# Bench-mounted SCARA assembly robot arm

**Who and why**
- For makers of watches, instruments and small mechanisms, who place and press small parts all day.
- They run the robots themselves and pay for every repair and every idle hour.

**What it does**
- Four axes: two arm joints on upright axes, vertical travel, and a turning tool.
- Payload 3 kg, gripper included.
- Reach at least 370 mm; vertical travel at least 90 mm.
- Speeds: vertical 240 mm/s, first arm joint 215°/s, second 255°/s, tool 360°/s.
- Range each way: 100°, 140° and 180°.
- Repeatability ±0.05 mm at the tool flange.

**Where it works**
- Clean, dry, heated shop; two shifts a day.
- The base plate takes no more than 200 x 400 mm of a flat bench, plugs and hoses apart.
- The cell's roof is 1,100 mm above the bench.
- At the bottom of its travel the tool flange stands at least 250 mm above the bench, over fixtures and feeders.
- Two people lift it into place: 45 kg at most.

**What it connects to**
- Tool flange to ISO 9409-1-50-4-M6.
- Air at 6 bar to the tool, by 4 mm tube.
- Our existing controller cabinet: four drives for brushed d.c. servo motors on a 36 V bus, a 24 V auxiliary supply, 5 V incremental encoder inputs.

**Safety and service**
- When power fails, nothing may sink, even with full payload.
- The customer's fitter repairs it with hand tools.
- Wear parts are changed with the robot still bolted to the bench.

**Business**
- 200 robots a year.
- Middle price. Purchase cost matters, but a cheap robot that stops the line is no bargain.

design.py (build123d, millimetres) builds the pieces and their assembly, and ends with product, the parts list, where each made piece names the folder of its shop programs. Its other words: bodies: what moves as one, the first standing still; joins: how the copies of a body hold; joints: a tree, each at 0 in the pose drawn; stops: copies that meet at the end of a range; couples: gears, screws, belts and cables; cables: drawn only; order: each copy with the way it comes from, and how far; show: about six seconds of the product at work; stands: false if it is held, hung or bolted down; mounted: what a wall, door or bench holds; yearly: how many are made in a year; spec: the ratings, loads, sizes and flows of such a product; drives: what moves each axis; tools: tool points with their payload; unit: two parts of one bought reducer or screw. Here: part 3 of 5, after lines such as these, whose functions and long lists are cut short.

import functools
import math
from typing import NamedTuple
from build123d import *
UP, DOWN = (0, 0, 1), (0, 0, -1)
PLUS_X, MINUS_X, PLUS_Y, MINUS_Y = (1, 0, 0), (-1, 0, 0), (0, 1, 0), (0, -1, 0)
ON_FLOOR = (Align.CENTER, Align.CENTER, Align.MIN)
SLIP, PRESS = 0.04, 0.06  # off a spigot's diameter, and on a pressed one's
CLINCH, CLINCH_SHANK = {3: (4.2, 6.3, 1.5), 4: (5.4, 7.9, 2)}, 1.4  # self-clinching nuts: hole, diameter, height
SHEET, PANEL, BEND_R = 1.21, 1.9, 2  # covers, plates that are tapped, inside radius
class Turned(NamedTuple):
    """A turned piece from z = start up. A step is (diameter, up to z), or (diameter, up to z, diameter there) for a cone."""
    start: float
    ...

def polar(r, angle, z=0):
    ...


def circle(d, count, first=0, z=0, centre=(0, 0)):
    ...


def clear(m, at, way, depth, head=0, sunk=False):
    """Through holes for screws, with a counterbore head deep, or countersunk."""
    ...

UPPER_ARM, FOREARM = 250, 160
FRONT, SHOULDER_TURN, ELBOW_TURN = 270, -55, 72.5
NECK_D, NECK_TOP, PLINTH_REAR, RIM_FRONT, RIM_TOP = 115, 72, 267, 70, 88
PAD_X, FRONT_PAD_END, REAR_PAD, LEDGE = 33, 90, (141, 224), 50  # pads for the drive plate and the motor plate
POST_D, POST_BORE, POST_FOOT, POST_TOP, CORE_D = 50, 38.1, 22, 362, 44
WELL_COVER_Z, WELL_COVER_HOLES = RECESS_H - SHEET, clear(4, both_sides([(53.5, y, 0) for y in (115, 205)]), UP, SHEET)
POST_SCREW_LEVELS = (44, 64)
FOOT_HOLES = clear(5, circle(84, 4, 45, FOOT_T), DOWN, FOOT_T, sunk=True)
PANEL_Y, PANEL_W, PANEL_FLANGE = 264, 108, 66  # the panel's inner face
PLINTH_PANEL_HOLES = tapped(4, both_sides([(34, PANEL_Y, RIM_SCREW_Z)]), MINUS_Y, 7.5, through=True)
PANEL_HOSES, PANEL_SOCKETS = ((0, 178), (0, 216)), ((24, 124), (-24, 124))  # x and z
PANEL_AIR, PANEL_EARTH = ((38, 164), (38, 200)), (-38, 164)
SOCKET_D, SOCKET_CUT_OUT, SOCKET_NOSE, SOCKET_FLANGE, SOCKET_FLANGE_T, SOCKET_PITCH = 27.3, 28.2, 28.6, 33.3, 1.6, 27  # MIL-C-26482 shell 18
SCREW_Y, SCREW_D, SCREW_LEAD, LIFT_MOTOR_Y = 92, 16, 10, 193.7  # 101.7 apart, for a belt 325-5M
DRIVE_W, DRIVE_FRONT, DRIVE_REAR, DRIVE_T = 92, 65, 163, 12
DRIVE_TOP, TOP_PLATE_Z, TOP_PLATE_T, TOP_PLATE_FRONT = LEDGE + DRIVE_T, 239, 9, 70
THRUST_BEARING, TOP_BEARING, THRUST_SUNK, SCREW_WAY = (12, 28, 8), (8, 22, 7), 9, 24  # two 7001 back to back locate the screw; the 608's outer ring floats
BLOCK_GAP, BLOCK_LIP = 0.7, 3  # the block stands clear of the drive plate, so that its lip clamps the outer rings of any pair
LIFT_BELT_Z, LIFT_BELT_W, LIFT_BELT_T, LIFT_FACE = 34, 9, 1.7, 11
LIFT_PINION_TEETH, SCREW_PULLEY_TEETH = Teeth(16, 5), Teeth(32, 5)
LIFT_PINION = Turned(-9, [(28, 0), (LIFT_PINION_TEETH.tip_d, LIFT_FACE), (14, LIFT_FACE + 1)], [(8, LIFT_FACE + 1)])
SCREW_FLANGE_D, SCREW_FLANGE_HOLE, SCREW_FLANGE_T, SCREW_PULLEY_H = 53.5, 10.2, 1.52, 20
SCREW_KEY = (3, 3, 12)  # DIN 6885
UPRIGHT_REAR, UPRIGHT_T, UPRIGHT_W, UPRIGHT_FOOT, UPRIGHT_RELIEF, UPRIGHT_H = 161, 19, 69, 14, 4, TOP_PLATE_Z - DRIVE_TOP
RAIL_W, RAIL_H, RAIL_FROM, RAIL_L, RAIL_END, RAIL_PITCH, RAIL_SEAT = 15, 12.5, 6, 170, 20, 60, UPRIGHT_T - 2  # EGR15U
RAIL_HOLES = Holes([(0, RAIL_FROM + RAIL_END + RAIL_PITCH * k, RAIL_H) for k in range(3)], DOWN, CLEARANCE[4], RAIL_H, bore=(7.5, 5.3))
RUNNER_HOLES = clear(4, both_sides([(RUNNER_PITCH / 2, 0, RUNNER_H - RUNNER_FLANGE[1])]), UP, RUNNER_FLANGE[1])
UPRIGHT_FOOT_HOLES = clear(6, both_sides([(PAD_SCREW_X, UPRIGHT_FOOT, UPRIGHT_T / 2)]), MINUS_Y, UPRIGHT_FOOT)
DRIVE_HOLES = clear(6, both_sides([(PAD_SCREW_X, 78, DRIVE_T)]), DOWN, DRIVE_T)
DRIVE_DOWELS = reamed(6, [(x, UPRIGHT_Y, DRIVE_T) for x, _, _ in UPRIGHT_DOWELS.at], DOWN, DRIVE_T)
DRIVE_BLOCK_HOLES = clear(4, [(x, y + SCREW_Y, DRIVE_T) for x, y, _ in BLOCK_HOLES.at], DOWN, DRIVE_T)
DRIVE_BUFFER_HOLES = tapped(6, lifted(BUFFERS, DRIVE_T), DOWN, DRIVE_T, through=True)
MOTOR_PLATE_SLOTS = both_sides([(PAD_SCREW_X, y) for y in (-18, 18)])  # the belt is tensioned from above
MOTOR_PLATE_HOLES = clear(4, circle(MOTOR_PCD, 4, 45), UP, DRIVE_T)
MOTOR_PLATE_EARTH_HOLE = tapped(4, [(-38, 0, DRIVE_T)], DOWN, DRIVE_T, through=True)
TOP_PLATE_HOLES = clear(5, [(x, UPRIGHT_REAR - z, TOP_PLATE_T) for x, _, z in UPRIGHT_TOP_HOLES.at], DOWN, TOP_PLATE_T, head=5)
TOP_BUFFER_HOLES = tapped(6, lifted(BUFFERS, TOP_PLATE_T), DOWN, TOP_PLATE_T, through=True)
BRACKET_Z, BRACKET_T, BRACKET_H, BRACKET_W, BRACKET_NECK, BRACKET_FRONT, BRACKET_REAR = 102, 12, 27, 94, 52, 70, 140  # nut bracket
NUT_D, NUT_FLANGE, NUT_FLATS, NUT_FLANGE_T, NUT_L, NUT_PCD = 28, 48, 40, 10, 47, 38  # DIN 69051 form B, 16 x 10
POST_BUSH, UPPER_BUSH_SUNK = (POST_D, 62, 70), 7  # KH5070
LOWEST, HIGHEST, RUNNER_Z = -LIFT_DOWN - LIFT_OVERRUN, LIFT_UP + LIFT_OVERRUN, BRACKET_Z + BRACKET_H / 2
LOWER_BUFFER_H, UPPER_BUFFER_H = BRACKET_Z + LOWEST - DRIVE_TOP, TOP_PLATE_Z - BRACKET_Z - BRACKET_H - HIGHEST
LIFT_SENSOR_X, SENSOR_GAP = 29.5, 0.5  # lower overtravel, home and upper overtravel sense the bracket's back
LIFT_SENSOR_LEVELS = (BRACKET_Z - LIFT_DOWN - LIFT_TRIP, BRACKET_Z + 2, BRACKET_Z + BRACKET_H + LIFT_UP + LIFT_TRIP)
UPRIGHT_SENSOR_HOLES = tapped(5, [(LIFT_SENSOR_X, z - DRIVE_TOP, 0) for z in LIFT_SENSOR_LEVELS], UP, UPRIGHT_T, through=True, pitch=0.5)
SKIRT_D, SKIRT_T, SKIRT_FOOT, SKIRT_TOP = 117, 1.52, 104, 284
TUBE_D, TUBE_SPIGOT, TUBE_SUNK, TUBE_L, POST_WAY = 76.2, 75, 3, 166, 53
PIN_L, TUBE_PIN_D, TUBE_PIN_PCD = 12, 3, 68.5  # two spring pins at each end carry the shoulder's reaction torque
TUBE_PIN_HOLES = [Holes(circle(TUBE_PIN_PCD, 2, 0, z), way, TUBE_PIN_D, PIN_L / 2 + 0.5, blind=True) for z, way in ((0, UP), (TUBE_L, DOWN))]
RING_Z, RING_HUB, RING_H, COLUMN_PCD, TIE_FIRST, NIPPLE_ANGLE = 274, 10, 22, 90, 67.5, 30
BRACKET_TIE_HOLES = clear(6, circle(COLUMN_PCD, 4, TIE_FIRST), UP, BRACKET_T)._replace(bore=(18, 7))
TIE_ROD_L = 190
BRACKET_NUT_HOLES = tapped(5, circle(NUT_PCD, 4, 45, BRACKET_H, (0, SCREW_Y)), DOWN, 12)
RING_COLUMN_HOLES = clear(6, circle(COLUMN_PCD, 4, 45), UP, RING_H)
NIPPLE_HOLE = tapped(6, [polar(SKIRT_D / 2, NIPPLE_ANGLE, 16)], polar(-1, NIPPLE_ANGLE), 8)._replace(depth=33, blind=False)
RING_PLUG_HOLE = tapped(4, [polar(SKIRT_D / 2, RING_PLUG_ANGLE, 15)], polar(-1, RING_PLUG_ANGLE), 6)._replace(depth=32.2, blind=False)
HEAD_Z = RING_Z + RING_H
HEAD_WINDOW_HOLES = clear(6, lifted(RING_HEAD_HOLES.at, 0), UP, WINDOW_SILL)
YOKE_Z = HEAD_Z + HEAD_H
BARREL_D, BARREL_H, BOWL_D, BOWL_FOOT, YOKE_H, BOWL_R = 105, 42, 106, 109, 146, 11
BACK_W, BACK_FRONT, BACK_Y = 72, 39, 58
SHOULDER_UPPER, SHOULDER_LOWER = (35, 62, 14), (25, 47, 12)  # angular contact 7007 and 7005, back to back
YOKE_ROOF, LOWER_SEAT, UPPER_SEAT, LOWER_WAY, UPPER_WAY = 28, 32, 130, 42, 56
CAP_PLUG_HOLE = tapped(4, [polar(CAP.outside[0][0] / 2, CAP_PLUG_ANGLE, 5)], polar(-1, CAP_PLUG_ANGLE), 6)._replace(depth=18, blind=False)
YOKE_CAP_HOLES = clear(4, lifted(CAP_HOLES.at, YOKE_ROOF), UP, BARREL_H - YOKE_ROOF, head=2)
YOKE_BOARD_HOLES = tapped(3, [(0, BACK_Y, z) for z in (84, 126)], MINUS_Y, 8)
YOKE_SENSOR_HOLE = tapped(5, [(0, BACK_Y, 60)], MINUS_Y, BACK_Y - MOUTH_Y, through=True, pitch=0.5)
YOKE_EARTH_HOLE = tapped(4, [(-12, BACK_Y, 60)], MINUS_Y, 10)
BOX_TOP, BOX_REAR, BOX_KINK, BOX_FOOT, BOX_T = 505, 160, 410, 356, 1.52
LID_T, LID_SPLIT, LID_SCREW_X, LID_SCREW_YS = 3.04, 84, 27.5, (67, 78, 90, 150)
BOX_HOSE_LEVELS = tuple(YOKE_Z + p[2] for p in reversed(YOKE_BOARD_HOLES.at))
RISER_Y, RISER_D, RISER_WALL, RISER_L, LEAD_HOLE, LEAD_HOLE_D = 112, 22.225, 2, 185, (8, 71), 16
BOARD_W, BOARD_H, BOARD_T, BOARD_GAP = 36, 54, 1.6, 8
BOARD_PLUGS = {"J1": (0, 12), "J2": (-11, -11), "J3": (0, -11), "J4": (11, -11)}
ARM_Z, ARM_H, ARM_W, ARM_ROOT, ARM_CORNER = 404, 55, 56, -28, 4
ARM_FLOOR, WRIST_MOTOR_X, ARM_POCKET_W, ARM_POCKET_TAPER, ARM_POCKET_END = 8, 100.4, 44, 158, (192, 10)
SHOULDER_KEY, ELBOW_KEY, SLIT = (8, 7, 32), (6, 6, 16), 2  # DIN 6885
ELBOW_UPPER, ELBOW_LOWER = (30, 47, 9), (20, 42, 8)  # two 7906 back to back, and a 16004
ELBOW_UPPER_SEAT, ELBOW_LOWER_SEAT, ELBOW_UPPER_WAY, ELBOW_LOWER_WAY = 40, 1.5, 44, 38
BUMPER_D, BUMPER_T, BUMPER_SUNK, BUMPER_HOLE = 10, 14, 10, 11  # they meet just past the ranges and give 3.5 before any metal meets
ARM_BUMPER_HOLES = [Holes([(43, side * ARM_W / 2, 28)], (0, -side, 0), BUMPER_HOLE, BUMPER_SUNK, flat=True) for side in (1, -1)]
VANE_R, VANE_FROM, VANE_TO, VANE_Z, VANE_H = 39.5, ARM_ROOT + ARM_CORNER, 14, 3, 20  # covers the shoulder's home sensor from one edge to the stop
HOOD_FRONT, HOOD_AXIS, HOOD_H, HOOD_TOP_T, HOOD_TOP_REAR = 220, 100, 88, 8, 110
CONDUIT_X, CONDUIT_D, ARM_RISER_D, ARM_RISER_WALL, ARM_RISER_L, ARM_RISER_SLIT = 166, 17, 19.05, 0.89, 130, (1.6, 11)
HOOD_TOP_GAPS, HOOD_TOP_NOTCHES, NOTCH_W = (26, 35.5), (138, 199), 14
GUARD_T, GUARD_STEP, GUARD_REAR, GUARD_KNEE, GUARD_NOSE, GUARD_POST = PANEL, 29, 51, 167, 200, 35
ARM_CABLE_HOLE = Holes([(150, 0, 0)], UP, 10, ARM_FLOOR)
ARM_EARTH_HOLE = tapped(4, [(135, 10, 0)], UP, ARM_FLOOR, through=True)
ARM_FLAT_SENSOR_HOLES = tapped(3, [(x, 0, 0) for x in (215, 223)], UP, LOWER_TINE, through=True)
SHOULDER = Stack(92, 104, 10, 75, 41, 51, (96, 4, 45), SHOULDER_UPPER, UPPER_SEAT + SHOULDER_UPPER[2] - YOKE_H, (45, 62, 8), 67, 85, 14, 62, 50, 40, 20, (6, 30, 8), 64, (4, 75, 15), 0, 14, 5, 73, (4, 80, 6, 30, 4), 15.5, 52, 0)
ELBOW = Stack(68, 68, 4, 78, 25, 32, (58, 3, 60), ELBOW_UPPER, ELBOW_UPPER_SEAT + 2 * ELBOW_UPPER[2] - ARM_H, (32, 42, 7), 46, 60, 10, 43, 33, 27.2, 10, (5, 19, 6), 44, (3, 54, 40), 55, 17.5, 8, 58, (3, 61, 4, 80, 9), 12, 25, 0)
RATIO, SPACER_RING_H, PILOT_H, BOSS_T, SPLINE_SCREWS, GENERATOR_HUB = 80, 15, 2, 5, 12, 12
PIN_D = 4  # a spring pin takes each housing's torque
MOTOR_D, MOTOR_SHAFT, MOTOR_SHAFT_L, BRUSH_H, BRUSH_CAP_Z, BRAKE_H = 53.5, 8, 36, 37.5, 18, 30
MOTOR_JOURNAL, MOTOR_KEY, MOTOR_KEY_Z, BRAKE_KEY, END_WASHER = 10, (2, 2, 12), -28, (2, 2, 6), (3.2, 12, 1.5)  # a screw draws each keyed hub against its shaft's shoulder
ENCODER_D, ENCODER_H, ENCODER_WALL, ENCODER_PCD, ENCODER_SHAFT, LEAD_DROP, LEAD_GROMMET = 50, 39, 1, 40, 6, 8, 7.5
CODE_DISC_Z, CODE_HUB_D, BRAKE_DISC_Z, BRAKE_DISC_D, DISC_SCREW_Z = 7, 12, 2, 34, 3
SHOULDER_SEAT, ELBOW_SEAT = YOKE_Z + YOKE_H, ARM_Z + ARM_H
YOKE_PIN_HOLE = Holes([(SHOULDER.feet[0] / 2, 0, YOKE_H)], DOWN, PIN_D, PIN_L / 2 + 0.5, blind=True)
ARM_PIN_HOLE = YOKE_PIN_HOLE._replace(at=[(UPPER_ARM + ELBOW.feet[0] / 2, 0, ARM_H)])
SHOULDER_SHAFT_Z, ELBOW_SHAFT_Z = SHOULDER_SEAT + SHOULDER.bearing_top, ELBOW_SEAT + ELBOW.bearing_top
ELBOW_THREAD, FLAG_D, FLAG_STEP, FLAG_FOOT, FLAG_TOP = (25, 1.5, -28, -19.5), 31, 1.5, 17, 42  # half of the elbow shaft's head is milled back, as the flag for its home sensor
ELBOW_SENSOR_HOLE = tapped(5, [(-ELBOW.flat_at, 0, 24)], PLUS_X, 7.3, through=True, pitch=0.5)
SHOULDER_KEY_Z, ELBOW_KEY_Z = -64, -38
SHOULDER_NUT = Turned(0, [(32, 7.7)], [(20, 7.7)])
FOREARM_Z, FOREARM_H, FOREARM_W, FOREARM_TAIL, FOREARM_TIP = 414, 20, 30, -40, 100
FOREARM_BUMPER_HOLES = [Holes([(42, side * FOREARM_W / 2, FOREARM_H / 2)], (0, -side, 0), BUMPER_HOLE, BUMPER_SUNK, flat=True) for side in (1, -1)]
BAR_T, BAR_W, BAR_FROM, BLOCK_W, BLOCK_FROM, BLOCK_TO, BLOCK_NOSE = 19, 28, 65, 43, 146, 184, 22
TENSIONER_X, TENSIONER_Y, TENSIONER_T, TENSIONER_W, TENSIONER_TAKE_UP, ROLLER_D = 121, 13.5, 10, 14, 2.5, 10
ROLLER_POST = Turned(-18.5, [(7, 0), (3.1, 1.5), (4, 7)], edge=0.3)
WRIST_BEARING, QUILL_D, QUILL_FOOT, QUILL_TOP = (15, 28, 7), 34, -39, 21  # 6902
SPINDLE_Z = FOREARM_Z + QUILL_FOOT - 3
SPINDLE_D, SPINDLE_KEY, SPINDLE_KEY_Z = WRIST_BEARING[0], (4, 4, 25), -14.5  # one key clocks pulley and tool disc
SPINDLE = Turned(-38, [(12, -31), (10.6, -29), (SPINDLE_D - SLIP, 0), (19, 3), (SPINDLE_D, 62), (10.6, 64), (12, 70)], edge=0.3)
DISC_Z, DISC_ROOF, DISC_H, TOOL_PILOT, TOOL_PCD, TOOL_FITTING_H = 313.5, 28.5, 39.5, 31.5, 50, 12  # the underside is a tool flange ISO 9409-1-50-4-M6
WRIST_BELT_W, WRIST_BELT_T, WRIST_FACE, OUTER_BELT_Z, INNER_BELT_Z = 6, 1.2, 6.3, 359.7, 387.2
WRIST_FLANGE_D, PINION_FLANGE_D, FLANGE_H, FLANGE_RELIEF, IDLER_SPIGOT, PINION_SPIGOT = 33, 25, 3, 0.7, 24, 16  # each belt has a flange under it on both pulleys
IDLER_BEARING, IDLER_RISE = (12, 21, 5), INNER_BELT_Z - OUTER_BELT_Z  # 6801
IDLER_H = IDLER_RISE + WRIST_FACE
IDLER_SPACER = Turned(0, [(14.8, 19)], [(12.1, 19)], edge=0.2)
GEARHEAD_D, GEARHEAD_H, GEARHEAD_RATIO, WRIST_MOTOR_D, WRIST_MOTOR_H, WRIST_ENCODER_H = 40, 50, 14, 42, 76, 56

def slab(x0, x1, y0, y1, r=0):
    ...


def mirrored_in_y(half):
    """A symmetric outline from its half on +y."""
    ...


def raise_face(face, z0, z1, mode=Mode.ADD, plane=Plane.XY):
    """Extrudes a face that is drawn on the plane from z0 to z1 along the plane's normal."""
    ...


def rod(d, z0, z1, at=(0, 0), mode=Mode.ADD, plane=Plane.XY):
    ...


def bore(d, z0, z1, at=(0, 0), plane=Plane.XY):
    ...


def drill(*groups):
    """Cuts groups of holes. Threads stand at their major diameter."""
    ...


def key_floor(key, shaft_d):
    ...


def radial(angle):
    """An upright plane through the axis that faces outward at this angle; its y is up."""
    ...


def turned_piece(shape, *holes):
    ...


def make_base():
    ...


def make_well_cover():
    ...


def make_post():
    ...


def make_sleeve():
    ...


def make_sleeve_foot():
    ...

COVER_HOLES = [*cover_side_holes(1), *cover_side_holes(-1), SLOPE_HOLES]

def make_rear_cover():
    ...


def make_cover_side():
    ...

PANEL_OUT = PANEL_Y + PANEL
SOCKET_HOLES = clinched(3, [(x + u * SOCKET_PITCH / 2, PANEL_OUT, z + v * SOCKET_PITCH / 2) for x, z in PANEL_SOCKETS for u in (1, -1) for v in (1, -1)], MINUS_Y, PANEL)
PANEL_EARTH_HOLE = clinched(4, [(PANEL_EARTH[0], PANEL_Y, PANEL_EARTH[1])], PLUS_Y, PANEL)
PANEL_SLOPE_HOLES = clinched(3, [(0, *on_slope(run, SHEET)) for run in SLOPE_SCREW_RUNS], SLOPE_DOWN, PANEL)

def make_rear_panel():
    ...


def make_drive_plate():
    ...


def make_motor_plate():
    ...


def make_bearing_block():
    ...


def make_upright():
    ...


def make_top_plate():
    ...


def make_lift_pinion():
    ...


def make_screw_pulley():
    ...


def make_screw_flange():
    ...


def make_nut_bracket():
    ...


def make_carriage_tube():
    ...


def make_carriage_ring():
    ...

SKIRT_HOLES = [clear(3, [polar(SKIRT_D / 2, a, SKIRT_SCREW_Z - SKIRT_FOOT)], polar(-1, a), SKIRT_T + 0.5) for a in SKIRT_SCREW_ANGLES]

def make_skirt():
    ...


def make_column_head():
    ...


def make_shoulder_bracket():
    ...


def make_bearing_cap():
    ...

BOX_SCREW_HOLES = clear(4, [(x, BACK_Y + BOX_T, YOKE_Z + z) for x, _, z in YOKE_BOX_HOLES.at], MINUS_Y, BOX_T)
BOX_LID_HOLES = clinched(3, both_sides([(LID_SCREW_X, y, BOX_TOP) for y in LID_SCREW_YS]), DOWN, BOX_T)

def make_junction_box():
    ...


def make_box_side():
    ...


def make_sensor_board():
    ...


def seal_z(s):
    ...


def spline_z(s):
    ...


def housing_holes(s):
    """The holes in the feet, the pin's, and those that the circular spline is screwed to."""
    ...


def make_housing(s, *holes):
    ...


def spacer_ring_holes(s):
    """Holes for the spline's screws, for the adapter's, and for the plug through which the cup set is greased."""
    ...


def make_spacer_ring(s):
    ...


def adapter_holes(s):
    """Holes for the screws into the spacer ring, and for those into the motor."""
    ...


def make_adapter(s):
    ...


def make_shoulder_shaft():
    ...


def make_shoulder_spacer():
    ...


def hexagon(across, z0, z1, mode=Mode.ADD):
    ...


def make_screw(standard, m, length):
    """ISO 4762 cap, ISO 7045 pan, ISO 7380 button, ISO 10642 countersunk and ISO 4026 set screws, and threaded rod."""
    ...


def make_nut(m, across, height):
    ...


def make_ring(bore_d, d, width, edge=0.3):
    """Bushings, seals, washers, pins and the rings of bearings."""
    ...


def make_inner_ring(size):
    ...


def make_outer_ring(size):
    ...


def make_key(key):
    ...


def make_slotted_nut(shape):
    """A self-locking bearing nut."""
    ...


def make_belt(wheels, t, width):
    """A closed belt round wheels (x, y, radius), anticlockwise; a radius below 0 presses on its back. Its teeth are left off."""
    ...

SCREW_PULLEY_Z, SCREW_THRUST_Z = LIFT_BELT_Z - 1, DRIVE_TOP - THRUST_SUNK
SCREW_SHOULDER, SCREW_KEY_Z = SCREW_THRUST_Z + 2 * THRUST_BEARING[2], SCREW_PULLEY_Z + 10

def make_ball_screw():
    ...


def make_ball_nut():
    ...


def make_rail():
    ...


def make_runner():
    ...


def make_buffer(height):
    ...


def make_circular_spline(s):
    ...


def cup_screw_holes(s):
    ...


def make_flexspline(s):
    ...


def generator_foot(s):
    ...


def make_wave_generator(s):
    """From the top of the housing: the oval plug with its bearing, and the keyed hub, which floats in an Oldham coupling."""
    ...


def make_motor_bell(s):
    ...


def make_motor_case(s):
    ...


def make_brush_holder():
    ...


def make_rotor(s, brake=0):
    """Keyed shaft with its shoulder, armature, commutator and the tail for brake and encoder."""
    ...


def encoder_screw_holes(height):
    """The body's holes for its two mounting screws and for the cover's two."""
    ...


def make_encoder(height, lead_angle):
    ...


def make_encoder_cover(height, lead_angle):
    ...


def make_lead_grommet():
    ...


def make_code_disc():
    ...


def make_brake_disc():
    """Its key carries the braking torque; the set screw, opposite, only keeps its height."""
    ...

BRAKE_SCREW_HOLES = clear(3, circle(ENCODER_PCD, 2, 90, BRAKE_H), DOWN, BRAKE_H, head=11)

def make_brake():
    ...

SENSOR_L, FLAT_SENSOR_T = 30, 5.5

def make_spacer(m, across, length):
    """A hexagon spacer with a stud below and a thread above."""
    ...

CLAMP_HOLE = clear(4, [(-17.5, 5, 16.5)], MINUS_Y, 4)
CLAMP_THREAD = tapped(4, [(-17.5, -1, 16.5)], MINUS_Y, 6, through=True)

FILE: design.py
def make_fitting(thread, across, way, socket, nose_d, height, ear=False):
    """A conduit fitting: thread below, hexagon, and a nose with a socket for hose or tube; with an ear, the nose is slit."""
    with BuildPart() as fitting:
        rod(thread, -8, 0)
        hexagon(across, 0, 9)
        with Locations((0, 0, 9)):
            Cone(across / 2, nose_d / 2 - 0.5, 3, align=ON_FLOOR)
        rod(nose_d, 9, height)
        if ear:
            raise_face(slab(-nose_d / 2 - 8, 0, -7, 5, 1), height - 9, height)
            raise_face(slab(-nose_d, 0, -1, 1), height - 9, height, Mode.SUBTRACT)
            drill(CLAMP_HOLE, CLAMP_THREAD)
        bore(way, -8, height)
        bore(socket, 9, height)
    return fitting.part


def make_coupler():
    """Joins the rear riser to the flexible conduit."""
    return turned_piece(Turned(-24, [(25, 4), (25, 7, 21.5), (21.5, 24)], [(RISER_D - 1.2, 0), (15, 6), (CONDUIT_D, 24)]))


def make_clinch_nut(m):
    """Its knurled shank is drawn a little larger than the hole in the sheet."""
    hole, d, height = CLINCH[m]
    return turned_piece(Turned(-CLINCH_SHANK, [(hole + 0.08, 0), (d, height)], [(m, height)], edge=0))


def make_socket():
    """A round receptacle with a square flange."""
    with BuildPart() as socket:
        raise_face(slab(-SOCKET_FLANGE / 2, SOCKET_FLANGE / 2, -SOCKET_FLANGE / 2, SOCKET_FLANGE / 2, 3), 0, SOCKET_FLANGE_T)
        rod(SOCKET_D, -14, 0)
        rod(SOCKET_NOSE, 0, 12.5)
        bore(25, 4, 12.5)
        raise_face(slab(-1, 1, 11, 13), 4, 12.5)
        drill(clear(3, circle(SOCKET_PITCH * math.sqrt(2), 4, 45), UP, SOCKET_FLANGE_T))
    return socket.part


def make_air_fitting(thread, length, across, height):
    """A push-in fitting for 4 mm tube."""
    with BuildPart() as fitting:
        rod(thread, -length, 0)
        hexagon(across, 0, 3)
        rod(across - 0.5, 3, height)
        bore(2.5, -length, height)
        bore(4.1, 1, height)
    return fitting.part


def make_nipple():
    """An elbow grease nipple; +x is its outlet's way up."""
    with BuildPart() as nipple:
        rod(6, -6, 0)
        hexagon(9, 0, 4)
        rod(7, 4, 20)
        rod(7.4, 0, 9, (0, 15.5), plane=Plane.YZ)
        rod(9, 9, 13, (0, 15.5), plane=Plane.YZ)
    return nipple.part


def make_roller_stud():
    return turned_piece(Turned(-8.2, [(7, -7.6), (4, -0.5), (7, 0), (3, 9)], edge=0))


def make_tie(d, beside=0, width=4):
    """A cable tie with its lock, round something of this diameter, or drawn tight round a hose and the tube or lead beside it."""
    r = d / 2 - 0.3 * bool(beside)
    band = make_belt([(0, 0, r), ((d + beside) / 2, 0, beside / 2 - 0.3)], 1.2, width) if beside else make_ring(d, d + 2.4, width)
    with BuildPart() as tie:
        add(band)
        raise_face(slab(-r - width - 1, -r - 0.6, -2.2, 2.2, 1), 0, width)
    return tie.part


def make_grommet():
    return turned_piece(Turned(-1.5, [(LEAD_HOLE_D + 4, 0), (LEAD_HOLE_D, LID_T), (LEAD_HOLE_D + 4, LID_T + 1.5)], [(LEAD_HOLE_D - 3, LID_T + 1.5)]))


def make_notch_grommet():
    """Lines a notch in the hood's top. The notch ends at x = 0 and opens toward +x."""
    def strip(grow):
        w = NOTCH_W / 2 + grow
        return mirrored_in_y([(-grow, w, 4 + grow), (10, w)])

    with BuildPart() as grommet:
        raise_face(strip(0), 0, HOOD_TOP_T)
        for z in (-1, HOOD_TOP_T):
            raise_face(strip(1.5), z, z + 1)
        raise_face(strip(-1.2), -1, HOOD_TOP_T + 1, Mode.SUBTRACT)
    return grommet.part


# ======== Where the links stand

ARM_ANGLE = FRONT + SHOULDER_TURN
ARM = Rot(0, 0, ARM_ANGLE)
ELBOW_AXIS = ARM * Pos(UPPER_ARM, 0)
FORE = ELBOW_AXIS * Rot(0, 0, ELBOW_TURN)
WRIST_AXIS = FORE * Pos(FOREARM, 0)
WRIST_MOTOR_AXIS = ARM * Pos(WRIST_MOTOR_X, 0)
ROLLER_AXIS = FORE * Pos(TENSIONER_X, TENSIONER_Y)
SCREW_AXIS, LIFT_MOTOR_AXIS, WORLD = Pos(0, SCREW_Y), Pos(0, LIFT_MOTOR_Y), Location()
BAR_Z = FOREARM_Z - BAR_T
HOOD_TOP_Z, LID_TOP = ELBOW_SEAT + HOOD_H, BOX_TOP + LID_T
WRIST_MOTOR_Z = ARM_Z + ARM_FLOOR + GEARHEAD_H
FITTING_FLOOR, ENCODER_LEAD, WRIST_ENCODER_LEAD = 9, -55, -40


def level(z, frame=WORLD):
    return frame * Pos(0, 0, z)


def facing(point, way, x=None):
    """A place at the point whose z looks this way."""
    return Plane(point, x_dir=x, z_dir=way).location


def seated(frame, *groups, proud=0):
    """The places of the screws in groups of holes: on the mouth, or on the floor of its counterbore."""
    return [frame * facing(Vector(p) + Vector(h.way) * (h.bore[1] - proud), -Vector(h.way)) for h in groups for p in h.at]


def far_side(frame, holes):
    """The places of screws that enter the holes from their other end."""
    return [frame * facing(Vector(p) + Vector(holes.way) * holes.depth, holes.way) for p in holes.at]


def spot(frame, x=0, y=0, z=0):
    return [round(v, 3) for v in (frame * Pos(x, y, z)).position]


def heading(frame, way):
    return [round(v, 5) for v in (frame * Pos(way)).position - frame.position]


def motor_face(s):
    return s.height + SPACER_RING_H + s.adapter_h


def motor_top(s):
    return s.bell_h + s.case_h + BRUSH_H


SHOULDER_STACK, ELBOW_STACK = level(SHOULDER_SEAT), level(ELBOW_SEAT, ELBOW_AXIS)
SHOULDER_MOTOR = level(motor_face(SHOULDER), SHOULDER_STACK) * Rot(0, 0, 90)
ELBOW_MOTOR = level(motor_face(ELBOW), ELBOW_STACK) * Rot(0, 0, 180)
LIFT_MOTOR = level(DRIVE_TOP, LIFT_MOTOR_AXIS)
LIFT_BRAKE = level(motor_top(SHOULDER), LIFT_MOTOR)
UPRIGHT = facing((0, UPRIGHT_REAR, DRIVE_TOP), MINUS_Y, PLUS_X)
ENCODERS = [level(BRAKE_H, LIFT_BRAKE) * Rot(0, 0, 90), level(motor_top(SHOULDER), SHOULDER_MOTOR), level(motor_top(ELBOW), ELBOW_MOTOR)]
WRIST_ENCODER = level(WRIST_MOTOR_Z + WRIST_MOTOR_H, WRIST_MOTOR_AXIS) * Rot(0, 0, 90)
BOARD = facing((0, BACK_Y + BOARD_GAP, sum(BOX_HOSE_LEVELS) / 2), PLUS_Y, MINUS_X)
# Each home sensor is on over one part of its axis's range and off over the rest, so that it tells which way home lies; the index pulse after the edge is the zero
SENSORS = [
    *[facing((LIFT_SENSOR_X, BRACKET_REAR + SENSOR_GAP, z), PLUS_Y) for z in LIFT_SENSOR_LEVELS],
    facing((0, VANE_R + SENSOR_GAP, YOKE_Z + YOKE_SENSOR_HOLE.at[0][2]), PLUS_Y),
    ELBOW_STACK * facing((-FLAG_D / 2 - SENSOR_GAP, 0, ELBOW_SENSOR_HOLE.at[0][2]), MINUS_X),
]
FLAT_SENSOR = ARM * Pos(ARM_FLAT_SENSOR_HOLES.at[0][0], 0, ARM_Z - FLAT_SENSOR_T)
EARTH_WIRES, LUG_T = (3, 1, 2, 1), 0.8  # a ring lug for each wire; their crimp barrels are left off
EARTH_POINTS = [level(count * LUG_T, place) for count, place in zip(EARTH_WIRES, [
    *seated(WORLD, PANEL_EARTH_HOLE, proud=CLINCH[4][2]), *seated(level(LEDGE, LIFT_MOTOR_AXIS), MOTOR_PLATE_EARTH_HOLE), *seated(level(YOKE_Z), YOKE_EARTH_HOLE), *far_side(level(ARM_Z, ARM), ARM_EARTH_HOLE)])]
LARGE_FITTINGS = [facing((PANEL_HOSES[0][0], PANEL_OUT, PANEL_HOSES[0][1]), PLUS_Y, PLUS_X), facing((0, BOX_REAR, BOX_HOSE_LEVELS[0]), PLUS_Y, PLUS_X), Pos(0, RISER_Y, LID_TOP)]
SMALL_FITTINGS = [facing((PANEL_HOSES[1][0], PANEL_OUT, PANEL_HOSES[1][1]), PLUS_Y, PLUS_X), facing((0, BOX_REAR, BOX_HOSE_LEVELS[1]), PLUS_Y, PLUS_X)]
AIR_UNIONS = [facing((x, PANEL_OUT, z), PLUS_Y, PLUS_X) for x, z in PANEL_AIR]
RISER_TOP, ARM_RISER_TOP = LID_TOP + FITTING_FLOOR + RISER_L, HOOD_TOP_Z + FITTING_FLOOR + ARM_RISER_L


# ======== Hoses and cables: a route is a list of (body, point, direction)

def at(body, frame, point, way):
    return (body, Vector(spot(frame, *point)), Vector(heading(frame, way)).normalized())


def in_plane(frame, rows):
    """A route in the frame's xz plane: body, x, z, and the direction in degrees above +x."""
    return [at(body, frame, (x, 0, z), (math.cos(math.radians(a)), 0, math.sin(math.radians(a)))) for body, x, z, a in rows]


def lane(route, frame, across, outward):
    """A route beside another that lies in the frame's xz plane."""
    normal = Vector(heading(frame, PLUS_Y))
    return [(body, p + normal * across + way.cross(normal) * outward, way) for body, p, way in route]


def cable(d, finish, *route):
    return {"d": d, "finish": finish, "through": [[body, [round(v, 2) for v in p], [round(v, 3) for v in way]] for body, p, way in route]}


BEHIND = Rot(0, 0, 90)
SPAN = Vector(spot(ARM, CONDUIT_X)) - Vector(0, RISER_Y)
ARCH = Pos(0, RISER_Y) * Rot(0, 0, math.degrees(math.atan2(SPAN.Y, SPAN.X)))
GREY_HOSE = in_plane(BEHIND, [
    ("base", PANEL_OUT + FITTING_FLOOR, PANEL_HOSES[0][1], 0), ("base", PANEL_OUT + 40, PANEL_HOSES[0][1], 0), ("base", 425, 194, 20), ("base", 502, 268, 84),
    ("carriage", 446, 400, 137), ("carriage", 305, 468, 167), ("carriage", BOX_REAR + 40, BOX_HOSE_LEVELS[0], 180), ("carriage", BOX_REAR + FITTING_FLOOR, BOX_HOSE_LEVELS[0], 180)])
BLACK_HOSE = in_plane(BEHIND, [
    ("base", PANEL_OUT + FITTING_FLOOR, PANEL_HOSES[1][1], 0), ("base", PANEL_OUT + 40, PANEL_HOSES[1][1], 0), ("base", 410, 220, 14), ("base", 476, 278, 88),
    ("carriage", 420, 368, 138), ("carriage", 318, 430, 165), ("carriage", BOX_REAR + 40, BOX_HOSE_LEVELS[1], 180), ("carriage", BOX_REAR + FITTING_FLOOR, BOX_HOSE_LEVELS[1], 180)])
CONDUIT = in_plane(ARCH, [
    ("carriage", 0, RISER_TOP + 6, 90), ("carriage", 0, RISER_TOP + 30, 90), ("carriage", -3, 777, 90), ("carriage", 44, 818, 2),
    ("upper arm", 126, 795, -28), ("upper arm", 221, 729, -43), ("upper arm", SPAN.length, ARM_RISER_TOP, -90), ("upper arm", SPAN.length, HOOD_TOP_Z + FITTING_FLOOR, -90)])
TIES = [facing(p, way, way.cross(Vector(heading(ARCH, PLUS_Y)))) for _, p, way in CONDUIT[2:5:2]]
HOSE_TIES = [facing(p, way, -way.cross(Vector(heading(BEHIND, PLUS_Y)))) for _, p, way in GREY_HOSE[3:5]]
LEAD_D, LEAD_ANGLE = 5, 45  # a motor's lead and its encoder's run side by side
SHOULDER_LEADS = in_plane(Rot(0, 0, LEAD_ANGLE), [("carriage", 56, 553, 86), ("carriage", 56, 591, 98), ("carriage", 45, 628, 112)])
ELBOW_LEADS = in_plane(ARM, [("upper arm", 186, 512, 0), ("upper arm", 206, HOOD_TOP_Z - 4, 90), ("upper arm", 204, 582, 90), ("upper arm", 210, 612, 68)])
LEAD_TIES = [facing(p, way, heading(frame, PLUS_Y)) * Pos(-LEAD_D / 2, 0) for frame, points in ((Rot(0, 0, LEAD_ANGLE), SHOULDER_LEADS[::2]), (ARM, ELBOW_LEADS[-1:])) for _, p, way in points]


def through_hose(hose, across, outward):
    """From inside the rear panel to inside the junction box."""
    first, last = hose[0], hose[-1]
    return lane([(first[0], first[1] - first[2] * 19, first[2]), *hose[1:-1], (last[0], last[1] + last[2] * 19, last[2])], BEHIND, across, outward)


def through_conduit(across, outward):
    """From under the junction box's lid to under the hood's top."""
    ends = in_plane(ARCH, [("carriage", 0, BOX_TOP - 8, 90), ("upper arm", SPAN.length, HOOD_TOP_Z - HOOD_TOP_T - 2, -90)])
    return lane([ends[0], *CONDUIT[1:], ends[1]], ARCH, across, outward)


def socket_pin(k, dx, dz):
    return at("base", WORLD, (PANEL_SOCKETS[k][0] + dx, PANEL_OUT - 14, PANEL_SOCKETS[k][1] + dz), MINUS_Y)


def behind_panel(x, z):
    return at("base", WORLD, (x, PANEL_Y - 32, z), UP)


def into(body, frame, r, angle, z, rise=0):
    """A lead's end on the side of a round part."""
    return at(body, frame, polar(r, angle, z), polar(-1, angle, rise))


def tail(body, frame, z):
    return at(body, frame, (0, 0, z), DOWN)


def plug(name, way):
    return at("carriage", BOARD, (*BOARD_PLUGS[name], BOARD_T), way)


def reverse(end):
    return (end[0], end[1], -end[2])


def cables():
    grey, black, thin, earth = "#a9a7ab plastic", "#1d1a1c plastic", "#303030 plastic", "#7fa82e plastic"
    lead_x, lead_y = LEAD_HOLE
    by_shoulder = lambda side: [at("carriage", WORLD, (lead_x - 3 * side, lead_y, BOX_TOP), UP), *lane(SHOULDER_LEADS, Rot(0, 0, LEAD_ANGLE), side * LEAD_D / 2, 0)]
    by_elbow = lambda side: lane(ELBOW_LEADS, ARM, side * LEAD_D / 2, 0)
    wrist_port = level(SPINDLE_Z + SPINDLE.outside[-1][1] + 1, WRIST_AXIS)
    return [
        cable(22, "#4b4a53 rubber", *GREY_HOSE),
        cable(17, black, *BLACK_HOSE),
        cable(CONDUIT_D, "#2a2527 rubber", *CONDUIT),
        # Air: from the inlet union to the outlet union, then outside along hose and conduit to the wrist. Its free bow, 600 long, swings over the elbow's motor
        cable(4, "#2f5558 plastic", at("base", AIR_UNIONS[0], (0, 0, -10), DOWN), at("base", WORLD, (PANEL_AIR[0][0], PANEL_Y - 27, 182), UP), at("base", AIR_UNIONS[1], (0, 0, -10), UP)),
        cable(4, "#2f5558 plastic", at("base", AIR_UNIONS[1], (0, 0, 2), UP), *lane(GREY_HOSE[2:6], BEHIND, 0, -13), at("carriage", WORLD, (0, 185, 503), (0, -1, 0.3)),
              at("carriage", WORLD, (6, 134, 545), (0, -0.3, 1)), at("carriage", WORLD, (8, 126, 700), UP), *lane(CONDUIT[2:5], ARCH, 0, CONDUIT_D / 2 + 2), at("upper arm", WORLD, (-68, -149, 738), (0.2, -0.9, -0.35)),
              at("forearm", WORLD, (-47, -301, 664), (-0.2, -0.7, -0.7)), at("forearm", WORLD, (-134, -309, 539), (-0.5, 0.2, -0.85)), tail("forearm", wrist_port, 30), tail("forearm", wrist_port, 0)),
        # Lift
        cable(5, black, socket_pin(0, 0, -6), into("base", LIFT_MOTOR, MOTOR_D / 2, 55, motor_top(SHOULDER) - BRUSH_H - 6)),
        cable(3, thin, socket_pin(0, 6, -3), at("base", WORLD, (36, 232, 160), UP), into("base", LIFT_BRAKE, MOTOR_D / 2, 50, 15)),
        cable(5, grey, socket_pin(1, -6, 0), behind_panel(-36, 148), at("base", WORLD, (-12, 242, 200), (0.7, 0.1, 0.7)), into("base", ENCODERS[0], ENCODER_D / 2, ENCODER_LEAD, ENCODER_H - LEAD_DROP)),
        *[cable(2.5, thin, socket_pin(1, 3 * k - 3, -7), at("base", WORLD, (0, 238, 104 + 3 * k), PLUS_X), at("base", WORLD, (44, 208, max(z - 40 * (k // 2), 94)), (0, -1, 2 * (k // 2))), tail("base", SENSORS[k], SENSOR_L)) for k, z in enumerate(LIFT_SENSOR_LEVELS)],
        # Shoulder
        cable(5, grey, socket_pin(0, -5, 0), behind_panel(12, 175), *through_hose(BLACK_HOSE, 0, 3.4), at("carriage", WORLD, (14, 100, 456), (0, -1, 0.8)), *by_shoulder(-1), into("carriage", WORLD, MOTOR_D / 2, 30, 674, 2)),
        cable(5, grey, socket_pin(1, 0, 6), behind_panel(-12, 155), *through_hose(GREY_HOSE, 5, 2), at("carriage", WORLD, (-14, 108, 476), MINUS_Y), *by_shoulder(1), at("carriage", WORLD, polar(33, 66, 668), (-0.2, 0, 1)), at("carriage", WORLD, polar(34, 70, 700), (0.1, 0, 1)), at("carriage", WORLD, polar(38, 50, 724), UP), into("carriage", ENCODERS[1], ENCODER_D / 2, ENCODER_LEAD, ENCODER_H - LEAD_DROP)),
        cable(2.5, thin, plug("J3", UP), at("carriage", WORLD, (0, 92, 428), DOWN), tail("carriage", SENSORS[3], SENSOR_L)),
        # Elbow
        cable(5, grey, socket_pin(0, 0, 6), behind_panel(18, 178), *through_hose(BLACK_HOSE, 3.2, -1.4), *through_conduit(3.6, 0), *by_elbow(-1), into("upper arm", ELBOW_AXIS, MOTOR_D / 2, 185, 629, 0.8)),
        cable(5, grey, socket_pin(1, 6, 0), behind_panel(-6, 152), *through_hose(GREY_HOSE, 0, 5), *through_conduit(0, 3.6), *by_elbow(1), at("upper arm", ARM, (217, 16, 639), (0.15, 0.8, 1)), at("upper arm", ARM, (224, 33, 662), (0.4, 0.1, 1)), into("upper arm", ENCODERS[2], ENCODER_D / 2, ENCODER_LEAD, ENCODER_H - LEAD_DROP)),
        cable(2.5, thin, plug("J2", UP), *through_conduit(4, 4), at("upper arm", ARM, (176, 4, 496), (0.6, 0, -1)), tail("upper arm", SENSORS[4], SENSOR_L)),
        # Wrist
        cable(4, black, socket_pin(0, 6, 3), behind_panel(24, 178), *through_hose(BLACK_HOSE, -3.2, -1.4), *through_conduit(-3.6, 0), into("upper arm", WRIST_MOTOR_AXIS, WRIST_MOTOR_D / 2, 0, 490)),
        cable(5, grey, socket_pin(1, 0, 0), behind_panel(-18, 152), *through_hose(GREY_HOSE, -5, 2), *through_conduit(0, -3.6), at("upper arm", ARM, (149, 0, 514), MINUS_X), at("upper arm", ARM, (132, 0, HOOD_TOP_Z - 4), UP), at("upper arm", ARM, (134, 20, 572), (0, 0.5, 1)), into("upper arm", WRIST_ENCODER, ENCODER_D / 2, WRIST_ENCODER_LEAD, WRIST_ENCODER_H - LEAD_DROP)),
        cable(2.5, thin, plug("J4", UP), *through_conduit(-4, 4), at("upper arm", ARM, (*ARM_CABLE_HOLE.at[0][:2], ARM_Z + ARM_FLOOR), DOWN), at("upper arm", ARM, (184, 8, ARM_Z - 6), PLUS_X), at("upper arm", FLAT_SENSOR, (-4, 0, FLAT_SENSOR_T / 2), PLUS_X)),
        # Sensor trunk, and the earth bonds of base, bracket and arm
        cable(5, black, socket_pin(1, -5, 5), behind_panel(-24, 150), *through_hose(GREY_HOSE, 0, -4), plug("J1", DOWN)),
        cable(2.5, earth, socket_pin(0, -5, -5), at("base", WORLD, (-10, 232, 138), (-1, 0, 0.5)), tail("base", EARTH_POINTS[0], 4)),
        cable(2.5, earth, reverse(tail("base", EARTH_POINTS[0], 4)), at("base", WORLD, (-42, 222, 120), (0, -0.5, -1)), tail("base", EARTH_POINTS[1], 4)),
        cable(2.5, earth, reverse(tail("base", EARTH_POINTS[0], 4)), behind_panel(-30, 195), *through_hose(BLACK_HOSE, 0, -5), tail("carriage", EARTH_POINTS[2], 4)),
        cable(2.5, earth, reverse(tail("carriage", EARTH_POINTS[2], 4)), *through_conduit(4, -4), tail("upper arm", EARTH_POINTS[3], 4)),
    ]


def stack_parts(s, seat_at, motor, shaft_at, *housing_extras):
    """The placed parts of a joint's drive, by name."""
    ring, adapter = level(s.height, seat_at), level(s.height + SPACER_RING_H, seat_at)
    cup, spin = level(seat_at.position.Z + s.height - s.cup_l, shaft_at), ring * Rot(0, 0, s.plug_angle)
    ring_holes, adapter_screws, rotor = spacer_ring_holes(s), adapter_holes(s), level(SPACER_RING_H + s.adapter_h, spin)
    return {
        "housing": seat_at * make_housing(s, *housing_extras),
        "seal": level(seal_z(s), seat_at) * make_ring(*s.seal),
        "spline": level(spline_z(s), seat_at) * make_circular_spline(s),
        "cup": cup * make_flexspline(s),
        "generator": spin * make_wave_generator(s),
        "ring": ring * make_spacer_ring(s),
        "adapter": adapter * make_adapter(s),
        "bell": motor * make_motor_bell(s),
        "case": level(s.bell_h, motor) * make_motor_case(s),
        "brushes": level(s.bell_h + s.case_h, motor) * make_brush_holder(),
        "rotor": rotor * make_rotor(s),
        "feet": far_side(seat_at, housing_holes(s)[0]),
        "cup screws": seated(cup, cup_screw_holes(s)),
        "ring screws": seated(ring, ring_holes[0]),
        "plug": seated(ring, ring_holes[2], proud=-0.5)[0],
        "adapter screws": seated(adapter, adapter_screws[0]),
        "motor screws": seated(adapter, adapter_screws[1]),
        "shaft": rotor,
        "hub": level(generator_foot(s), spin),
    }


if __name__ == "__main__":
    cap = functools.partial(make_screw, "ISO4762")
    pan = functools.partial(make_screw, "ISO7045")
    button = functools.partial(make_screw, "ISO7380")
    sunk = functools.partial(make_screw, "ISO10642")
    grub = functools.partial(make_screw, "ISO4026")
    shoulder, elbow = stack_parts(SHOULDER, SHOULDER_STACK, SHOULDER_MOTOR, ARM), stack_parts(ELBOW, ELBOW_STACK, ELBOW_MOTOR, FORE, ELBOW_SENSOR_HOLE)
    drive, sleeve, bracket, ring, head, yoke = (level(z) for z in (LEDGE, NECK_TOP, BRACKET_Z, RING_Z, HEAD_Z, YOKE_Z))
    arm, forearm, bar = level(ARM_Z, ARM), level(FOREARM_Z, FORE), level(BAR_Z, FORE)
    motor_plate, lift_pinion, wrist_pinion = level(LEDGE, LIFT_MOTOR_AXIS), level(SCREW_PULLEY_Z, LIFT_MOTOR_AXIS), level(INNER_BELT_Z, WRIST_MOTOR_AXIS)
    rail, top_plate, vane, riser_clamp = level(RAIL_SEAT, UPRIGHT), level(TOP_PLATE_Z), level(VANE_Z, arm), ARM * Pos(CONDUIT_X, 0, HOOD_TOP_Z)
    runner, spindle = rail * Pos(0, RUNNER_Z - DRIVE_TOP), WRIST_AXIS * Rot(0, 0, 180)
    hubs_at = [level(LIFT_PINION.start, lift_pinion), shoulder["hub"], elbow["hub"]]
    elbow_pair_at = [level(ELBOW_UPPER_SEAT + k * ELBOW_UPPER[2], level(ARM_Z, ELBOW_AXIS)) for k in range(2)]
    tensioner, roller = bar * Pos(TENSIONER_X, 0, -TENSIONER_T), level(BAR_Z - TENSIONER_T + ROLLER_POST.start, ROLLER_AXIS)
    idler, wrist_pulley, collar, disc = level(OUTER_BELT_Z, FORE), level(OUTER_BELT_Z, spindle), level(DISC_Z + DISC_H, spindle), level(DISC_Z, spindle)
    tube_z, spindle_nut = BRACKET_Z + BRACKET_T - TUBE_SUNK, level(FOREARM_Z + QUILL_TOP, WRIST_AXIS) * Rot(0, 0, 90)
    thrust_at = [level(SCREW_THRUST_Z + k * THRUST_BEARING[2], SCREW_AXIS) for k in range(2)]
    idler_at = [level(IDLER_H - 1.5 - IDLER_BEARING[2] - k * (IDLER_BEARING[2] + IDLER_SPACER.outside[0][1]), idler) for k in range(2)]
    wrist_at = [level(FOREARM_Z + z, WRIST_AXIS) for z in (QUILL_FOOT, QUILL_TOP - WRIST_BEARING[2])]
    bumper_at = [*seated(arm, *ARM_BUMPER_HOLES, proud=-BUMPER_SUNK), *seated(forearm, *FOREARM_BUMPER_HOLES, proud=-BUMPER_SUNK)]
    sensor_nut_at = [*seated(UPRIGHT, UPRIGHT_SENSOR_HOLES), *seated(yoke, YOKE_SENSOR_HOLE), *seated(ELBOW_STACK, ELBOW_SENSOR_HOLE)]
    encoder, code_disc, sensor, sensor_nut = make_encoder(ENCODER_H, ENCODER_LEAD), make_code_disc(), make_ring(0, 5, SENSOR_L), make_nut(5, 8, 2.5)
    post_bush, tube_pin, guide_dowel = make_ring(POST_D + 0.02, *POST_BUSH[1:]), make_ring(1.8, TUBE_PIN_D + 0.08, PIN_L), make_ring(0, 6, 20, 0.6)
    motor_key, end_washer, lead_grommet, belt_margin = make_key(MOTOR_KEY), make_ring(*END_WASHER), make_lead_grommet(), (WRIST_FACE - WRIST_BELT_W) / 2
    lower_buffer, upper_buffer = make_buffer(LOWER_BUFFER_H), make_buffer(UPPER_BUFFER_H)
    large_fitting, small_fitting = make_fitting(25, 32, 18, RISER_D, 28, 22), make_fitting(20, 27, 14, 17.2, 22, 22)
    socket_at, housing_pin, lug = [facing((x, PANEL_OUT, z), PLUS_Y, PLUS_X) for x, z in PANEL_SOCKETS], make_ring(2.4, PIN_D + 0.08, PIN_L), make_ring(4.3, 7.9, LUG_T, 0)
    clinch_nut, air_union, bumper, dowel = make_clinch_nut(3), make_air_fitting(12, 10, 14, 14), make_ring(0, BUMPER_D, BUMPER_T, 0.6), make_ring(0, 4, 20, 0.4)
    encoders = [*[(place, ENCODER_H) for place in ENCODERS], (WRIST_ENCODER, WRIST_ENCODER_H)]
    discs_at = [*[level(CODE_DISC_Z, place) for place, _ in encoders], level(BRAKE_DISC_Z, LIFT_BRAKE) * Rot(0, 0, 180)]
    leads_at = [place * radial(angle).location * Pos(0, height - LEAD_DROP, ENCODER_D / 2) for (place, height), angle in zip(encoders, [ENCODER_LEAD] * 3 + [WRIST_ENCODER_LEAD])]
    screw_sunk = (SPINDLE_D - SLIP - WRIST_FLANGE_D) / 2 + 8
    board_spacer, guard_spacer = make_spacer(3, 5.5, BOARD_GAP), make_spacer(4, 7, GUARD_POST)

    assembly = Compound(children=[
        Location() * make_base(),  # Base-1
        level(WELL_COVER_Z) * make_well_cover(),  # Well cover-1
        *[place * pan(4, 8) for place in seated(level(WELL_COVER_Z), WELL_COVER_HOLES)],  # Well cover screw
        level(POST_FOOT) * make_post(),  # Post-1
        facing((0, -POST_D / 2 - 25, POST_SCREW_LEVELS[0]), MINUS_Y) * grub(6, 25),  # Lower post screw-1
        facing((0, -POST_D / 2 - 35, POST_SCREW_LEVELS[1]), MINUS_Y) * grub(6, 35),  # Upper post screw-1
        sleeve * make_sleeve_foot(),  # Sleeve foot-1
        *[place * sunk(5, 20) for place in seated(sleeve, FOOT_HOLES)],  # Foot screw
        sleeve * make_sleeve(),  # Sleeve-1
        Location() * make_rear_cover(),  # Rear cover-1
        Location() * make_cover_side(),  # Cover side-1
        *[place * pan(3, 6) for place in seated(WORLD, *COVER_HOLES)],  # Cover screw
        Location() * make_rear_panel(),  # Rear panel-1
        *[place * pan(4, 8) for place in seated(WORLD, PLINTH_PANEL_HOLES, proud=PANEL)],  # Panel screw
        *[place * clinch_nut for holes in (SOCKET_HOLES, PANEL_SLOPE_HOLES, BOX_LID_HOLES) for place in far_side(WORLD, holes)],  # Clinch nut
        seated(WORLD, PANEL_EARTH_HOLE)[0] * make_clinch_nut(4),  # Earth nut-1
        socket_at[0] * make_socket(),  # Power socket-1
        socket_at[1] * make_socket(),  # Signal socket-1
        *[place * pan(3, 6) for place in seated(WORLD, SOCKET_HOLES, proud=SOCKET_FLANGE_T)],  # Socket screw
        *[place * air_union for place in AIR_UNIONS],  # Air union
        *[level(-PANEL - 4, place) * make_nut(12, 17, 4) for place in AIR_UNIONS],  # Union nut
        *[place * large_fitting for place in LARGE_FITTINGS],  # Large hose fitting
        *[level(-t - 5, place) * make_nut(25, 30, 5) for place, t in zip(LARGE_FITTINGS, (PANEL, BOX_T, LID_T))],  # Large fitting nut
        *[place * small_fitting for place in SMALL_FITTINGS],  # Small hose fitting
        *[level(-t - 5, place) * make_nut(20, 24, 5) for place, t in zip(SMALL_FITTINGS, (PANEL, BOX_T))],  # Small fitting nut
        *[level(-LUG_T * (k + 1), place) * lug for place, count in zip(EARTH_POINTS, EARTH_WIRES) for k in range(count)],  # Earth lug
        *[place * cap(4, 6) for place in EARTH_POINTS],  # Earth screw

        drive * make_drive_plate(),  # Drive plate-1
        *[place * cap(6, 25) for place in seated(drive, DRIVE_HOLES)],  # Drive plate screw
        level(DRIVE_TOP + BLOCK_GAP, SCREW_AXIS) * make_bearing_block(),  # Bearing block-1
        *[place * cap(4, 20) for place in far_side(drive, DRIVE_BLOCK_HOLES)],  # Block screw
        *[place * make_inner_ring(THRUST_BEARING) for place in thrust_at],  # Thrust bearing inner ring
        *[place * make_outer_ring(THRUST_BEARING) for place in thrust_at],  # Thrust bearing outer ring
        SCREW_AXIS * make_ball_screw(),  # Ball screw-1
        level(BRACKET_Z + BRACKET_H, SCREW_AXIS) * make_ball_nut(),  # Ball nut-1
        SCREW_AXIS * Pos(key_floor(SCREW_KEY, 10), 0, SCREW_KEY_Z) * make_key(SCREW_KEY),  # Screw key-1
        level(SCREW_PULLEY_Z, SCREW_AXIS) * make_screw_pulley(),  # Screw pulley-1

        level(SCREW_PULLEY_Z - SCREW_FLANGE_T, SCREW_AXIS) * make_screw_flange(),  # Screw pulley flange-1
        level(SCREW_PULLEY_Z - SCREW_FLANGE_T - 5, SCREW_AXIS) * make_nut(10, 16, 5),  # Pulley nut-1
        motor_plate * make_motor_plate(),  # Motor plate-1
        *[motor_plate * Pos(x, y, DRIVE_T) * cap(6, 25) for x, y in MOTOR_PLATE_SLOTS],  # Motor plate screw
        LIFT_MOTOR * make_motor_bell(SHOULDER),  # Lift motor bell-1
        level(SHOULDER.bell_h, LIFT_MOTOR) * make_motor_case(SHOULDER),  # Lift motor case-1
        level(-BRUSH_H, LIFT_BRAKE) * make_brush_holder(),  # Lift brush holder-1
        LIFT_MOTOR * make_rotor(SHOULDER, BRAKE_H),  # Lift rotor-1
        LIFT_BRAKE * make_brake(),  # Lift brake-1
        level(BRAKE_DISC_Z, LIFT_BRAKE) * make_brake_disc(),  # Brake disc-1
        LIFT_BRAKE * Pos(key_floor(BRAKE_KEY, ENCODER_SHAFT), 0, BRAKE_DISC_Z + DISC_SCREW_Z) * make_key(BRAKE_KEY),  # Brake key-1
        *[place * cap(3, 25) for place in seated(LIFT_BRAKE, BRAKE_SCREW_HOLES)],  # Brake screw
        *[place * cap(4, 20) for place in seated(motor_plate, MOTOR_PLATE_HOLES)],  # Lift motor screw
        lift_pinion * make_lift_pinion(),  # Lift pinion-1
        *[place * Pos(key_floor(MOTOR_KEY, MOTOR_SHAFT), 0, MOTOR_KEY_Z) * motor_key for place in (LIFT_MOTOR, shoulder["shaft"], elbow["shaft"])],  # Motor key
        *[level(-END_WASHER[2], place) * end_washer for place in hubs_at],  # Shaft end washer
        *[place * facing((0, 0, -END_WASHER[2]), DOWN) * cap(3, 12) for place in hubs_at],  # Shaft end screw
        level(LIFT_BELT_Z) * make_belt([(0, SCREW_Y, SCREW_PULLEY_TEETH.tip_d / 2), (0, LIFT_MOTOR_Y, LIFT_PINION_TEETH.tip_d / 2)], LIFT_BELT_T, LIFT_BELT_W),  # Lift belt-1
        *[drive * Pos(x, y, 1) * guide_dowel for x, y, _ in DRIVE_DOWELS.at],  # Upright dowel
        UPRIGHT * make_upright(),  # Upright-1
        *[place * cap(6, 40) for place in seated(UPRIGHT, UPRIGHT_FOOT_HOLES)],  # Upright screw
        rail * make_rail(),  # Guide rail-1
        *[place * cap(4, 16) for place in seated(rail, RAIL_HOLES)],  # Rail screw
        runner * make_runner(),  # Guide block-1
        *[place * cap(4, 16) for place in seated(runner, RUNNER_HOLES)],  # Guide block screw
        *[place * lower_buffer for place in seated(drive, DRIVE_BUFFER_HOLES)],  # Lower buffer
        *[place * upper_buffer for place in far_side(top_plate, TOP_BUFFER_HOLES)],  # Upper buffer
        level(TOP_PLATE_Z, SCREW_AXIS) * make_inner_ring(TOP_BEARING),  # Top bearing inner ring-1
        level(TOP_PLATE_Z, SCREW_AXIS) * make_outer_ring(TOP_BEARING),  # Top bearing outer ring-1
        top_plate * make_top_plate(),  # Top plate-1
        *[place * cap(5, 16) for place in seated(top_plate, TOP_PLATE_HOLES)],  # Top plate screw
        *[place * sensor for place in SENSORS],  # Proximity sensor
        *[place * sensor_nut for place in sensor_nut_at],  # Sensor nut
        *[place * encoder for place in ENCODERS],  # Encoder
        *[level(CODE_DISC_Z, place) * code_disc for place in ENCODERS],  # Code disc
        *[place * facing((ENCODER_SHAFT / 2 + 3, 0, DISC_SCREW_Z), PLUS_X) * grub(3, 3) for place in discs_at],  # Disc screw
        *[place * make_encoder_cover(ENCODER_H, ENCODER_LEAD) for place in ENCODERS],  # Encoder cover
        *[place * cap(3, 10) for frame, height in encoders for place in seated(frame, encoder_screw_holes(height)[0])],  # Encoder screw
        *[place * pan(3, 6) for frame, height in encoders for place in seated(frame, encoder_screw_holes(height)[1], proud=ENCODER_WALL)],  # Encoder cover screw
        *[place * lead_grommet for place in leads_at],  # Lead grommet

        bracket * make_nut_bracket(),  # Nut bracket-1
        *[place * cap(5, 20) for place in seated(bracket, BRACKET_NUT_HOLES, proud=NUT_FLANGE_T)],  # Ball nut screw
        level(tube_z) * make_carriage_tube(),  # Carriage tube-1
        *[level(tube_z + z) * post_bush for z in (0, TUBE_L - POST_BUSH[2] - UPPER_BUSH_SUNK)],  # Post bushing
        *[place * tube_pin for place in seated(level(tube_z), *TUBE_PIN_HOLES, proud=-PIN_L / 2)],  # Tube pin
        *[bracket * facing(p, DOWN) * make_screw("ROD", 6, TIE_ROD_L) for p in BRACKET_TIE_HOLES.at],  # Tie rod
        *[place * make_nut(6, 10, 5.2) for place in seated(bracket, BRACKET_TIE_HOLES)],  # Tie nut
        level(SKIRT_FOOT) * make_skirt(),  # Skirt-1
        *[place * button(3, 8) for place in seated(level(SKIRT_FOOT), *SKIRT_HOLES)],  # Skirt screw
        ring * make_carriage_ring(),  # Carriage ring-1
        ring * facing(NIPPLE_HOLE.at[0], -Vector(NIPPLE_HOLE.way), UP) * make_nipple(),  # Grease nipple-1
        head * make_column_head(),  # Column head-1
        *[place * cap(6, 25) for place in far_side(head, HEAD_WINDOW_HOLES)],  # Window screw
        *[place * cap(6, 90) for place in seated(ring, RING_COLUMN_HOLES)],  # Column screw
        yoke * make_shoulder_bracket(),  # Shoulder bracket-1
        level(BARREL_H, yoke) * make_bearing_cap(),  # Bearing cap-1
        *[place * cap(4, 20) for place in seated(yoke, YOKE_CAP_HOLES)],  # Bearing cap screw
        *[place * grub(4, 4) for place in (*seated(ring, RING_PLUG_HOLE, proud=-0.3), *seated(level(BARREL_H, yoke), CAP_PLUG_HOLE, proud=-0.3))],  # Grease plug
        level(LOWER_SEAT, yoke) * make_inner_ring(SHOULDER_LOWER),  # Lower shoulder bearing inner ring-1
        level(LOWER_SEAT, yoke) * make_outer_ring(SHOULDER_LOWER),  # Lower shoulder bearing outer ring-1
        level(UPPER_SEAT, yoke) * make_inner_ring(SHOULDER_UPPER),  # Upper shoulder bearing inner ring-1
        level(UPPER_SEAT, yoke) * make_outer_ring(SHOULDER_UPPER),  # Upper shoulder bearing outer ring-1
        level(LOWER_SEAT + SHOULDER_LOWER[2], yoke) * make_shoulder_spacer(),  # Shoulder spacer-1
        level(SHOULDER_SHAFT_Z, ARM) * make_shoulder_shaft(),  # Shoulder shaft-1
        ARM * Pos(key_floor(SHOULDER_KEY, SHOULDER_LOWER[0]), 0, SHOULDER_SHAFT_Z + SHOULDER_KEY_Z) * make_key(SHOULDER_KEY),  # Shoulder key-1
        level(LOWER_SEAT - SHOULDER_NUT.inside[0][1], yoke) * make_slotted_nut(SHOULDER_NUT),  # Shoulder lock nut-1
        shoulder["housing"],  # Shoulder housing-1
        shoulder["seal"],  # Shoulder seal-1
        shoulder["spline"],  # Shoulder circular spline-1
        shoulder["cup"],  # Shoulder flexspline-1
        shoulder["generator"],  # Shoulder wave generator-1
        shoulder["ring"],  # Shoulder spacer ring-1
        shoulder["adapter"],  # Shoulder adapter-1
        shoulder["bell"],  # Shoulder motor bell-1
        shoulder["case"],  # Shoulder motor case-1
        shoulder["brushes"],  # Shoulder brush holder-1
        shoulder["rotor"],  # Shoulder rotor-1
        *[place * cap(4, 20) for place in shoulder["feet"]],  # Shoulder housing screw
        *[place * cap(6, 16) for place in shoulder["cup screws"]],  # Shoulder cup screw
        *[place * cap(4, 30) for place in shoulder["ring screws"]],  # Shoulder spline screw
        *[place * cap(4, 12) for place in shoulder["adapter screws"]],  # Shoulder adapter screw
        *[place * cap(4, 16) for place in shoulder["motor screws"] + elbow["motor screws"]],  # Motor screw
        *[place * housing_pin for place in (*seated(yoke, YOKE_PIN_HOLE, proud=-PIN_L / 2), *seated(arm, ARM_PIN_HOLE, proud=-PIN_L / 2))],  # Housing pin
        *[stack["plug"] * grub(6, 6) for stack in (shoulder, elbow)],  # Access plug
        *[level(-BRUSH_H + 30.5, place) * Rot(0, 0, angle) * make_tie(ENCODER_D) for place, angle in zip(ENCODERS[1:], (80, 95))],  # Motor tie
        *[level(-1.25, place) * make_tie(LEAD_D, LEAD_D, 2.5) for place in LEAD_TIES],  # Lead tie

        Location() * make_junction_box(),  # Junction box-1
        Location() * make_box_side(),  # Box side-1
        *[place * cap(4, 10) for place in seated(WORLD, BOX_SCREW_HOLES)],  # Box screw
        *[place * board_spacer for place in seated(yoke, YOKE_BOARD_HOLES)],  # Board spacer
        BOARD * make_sensor_board(),  # Sensor board-1
        *[place * pan(3, 6) for place in seated(yoke, YOKE_BOARD_HOLES, proud=BOARD_GAP + BOARD_T)],  # Board screw
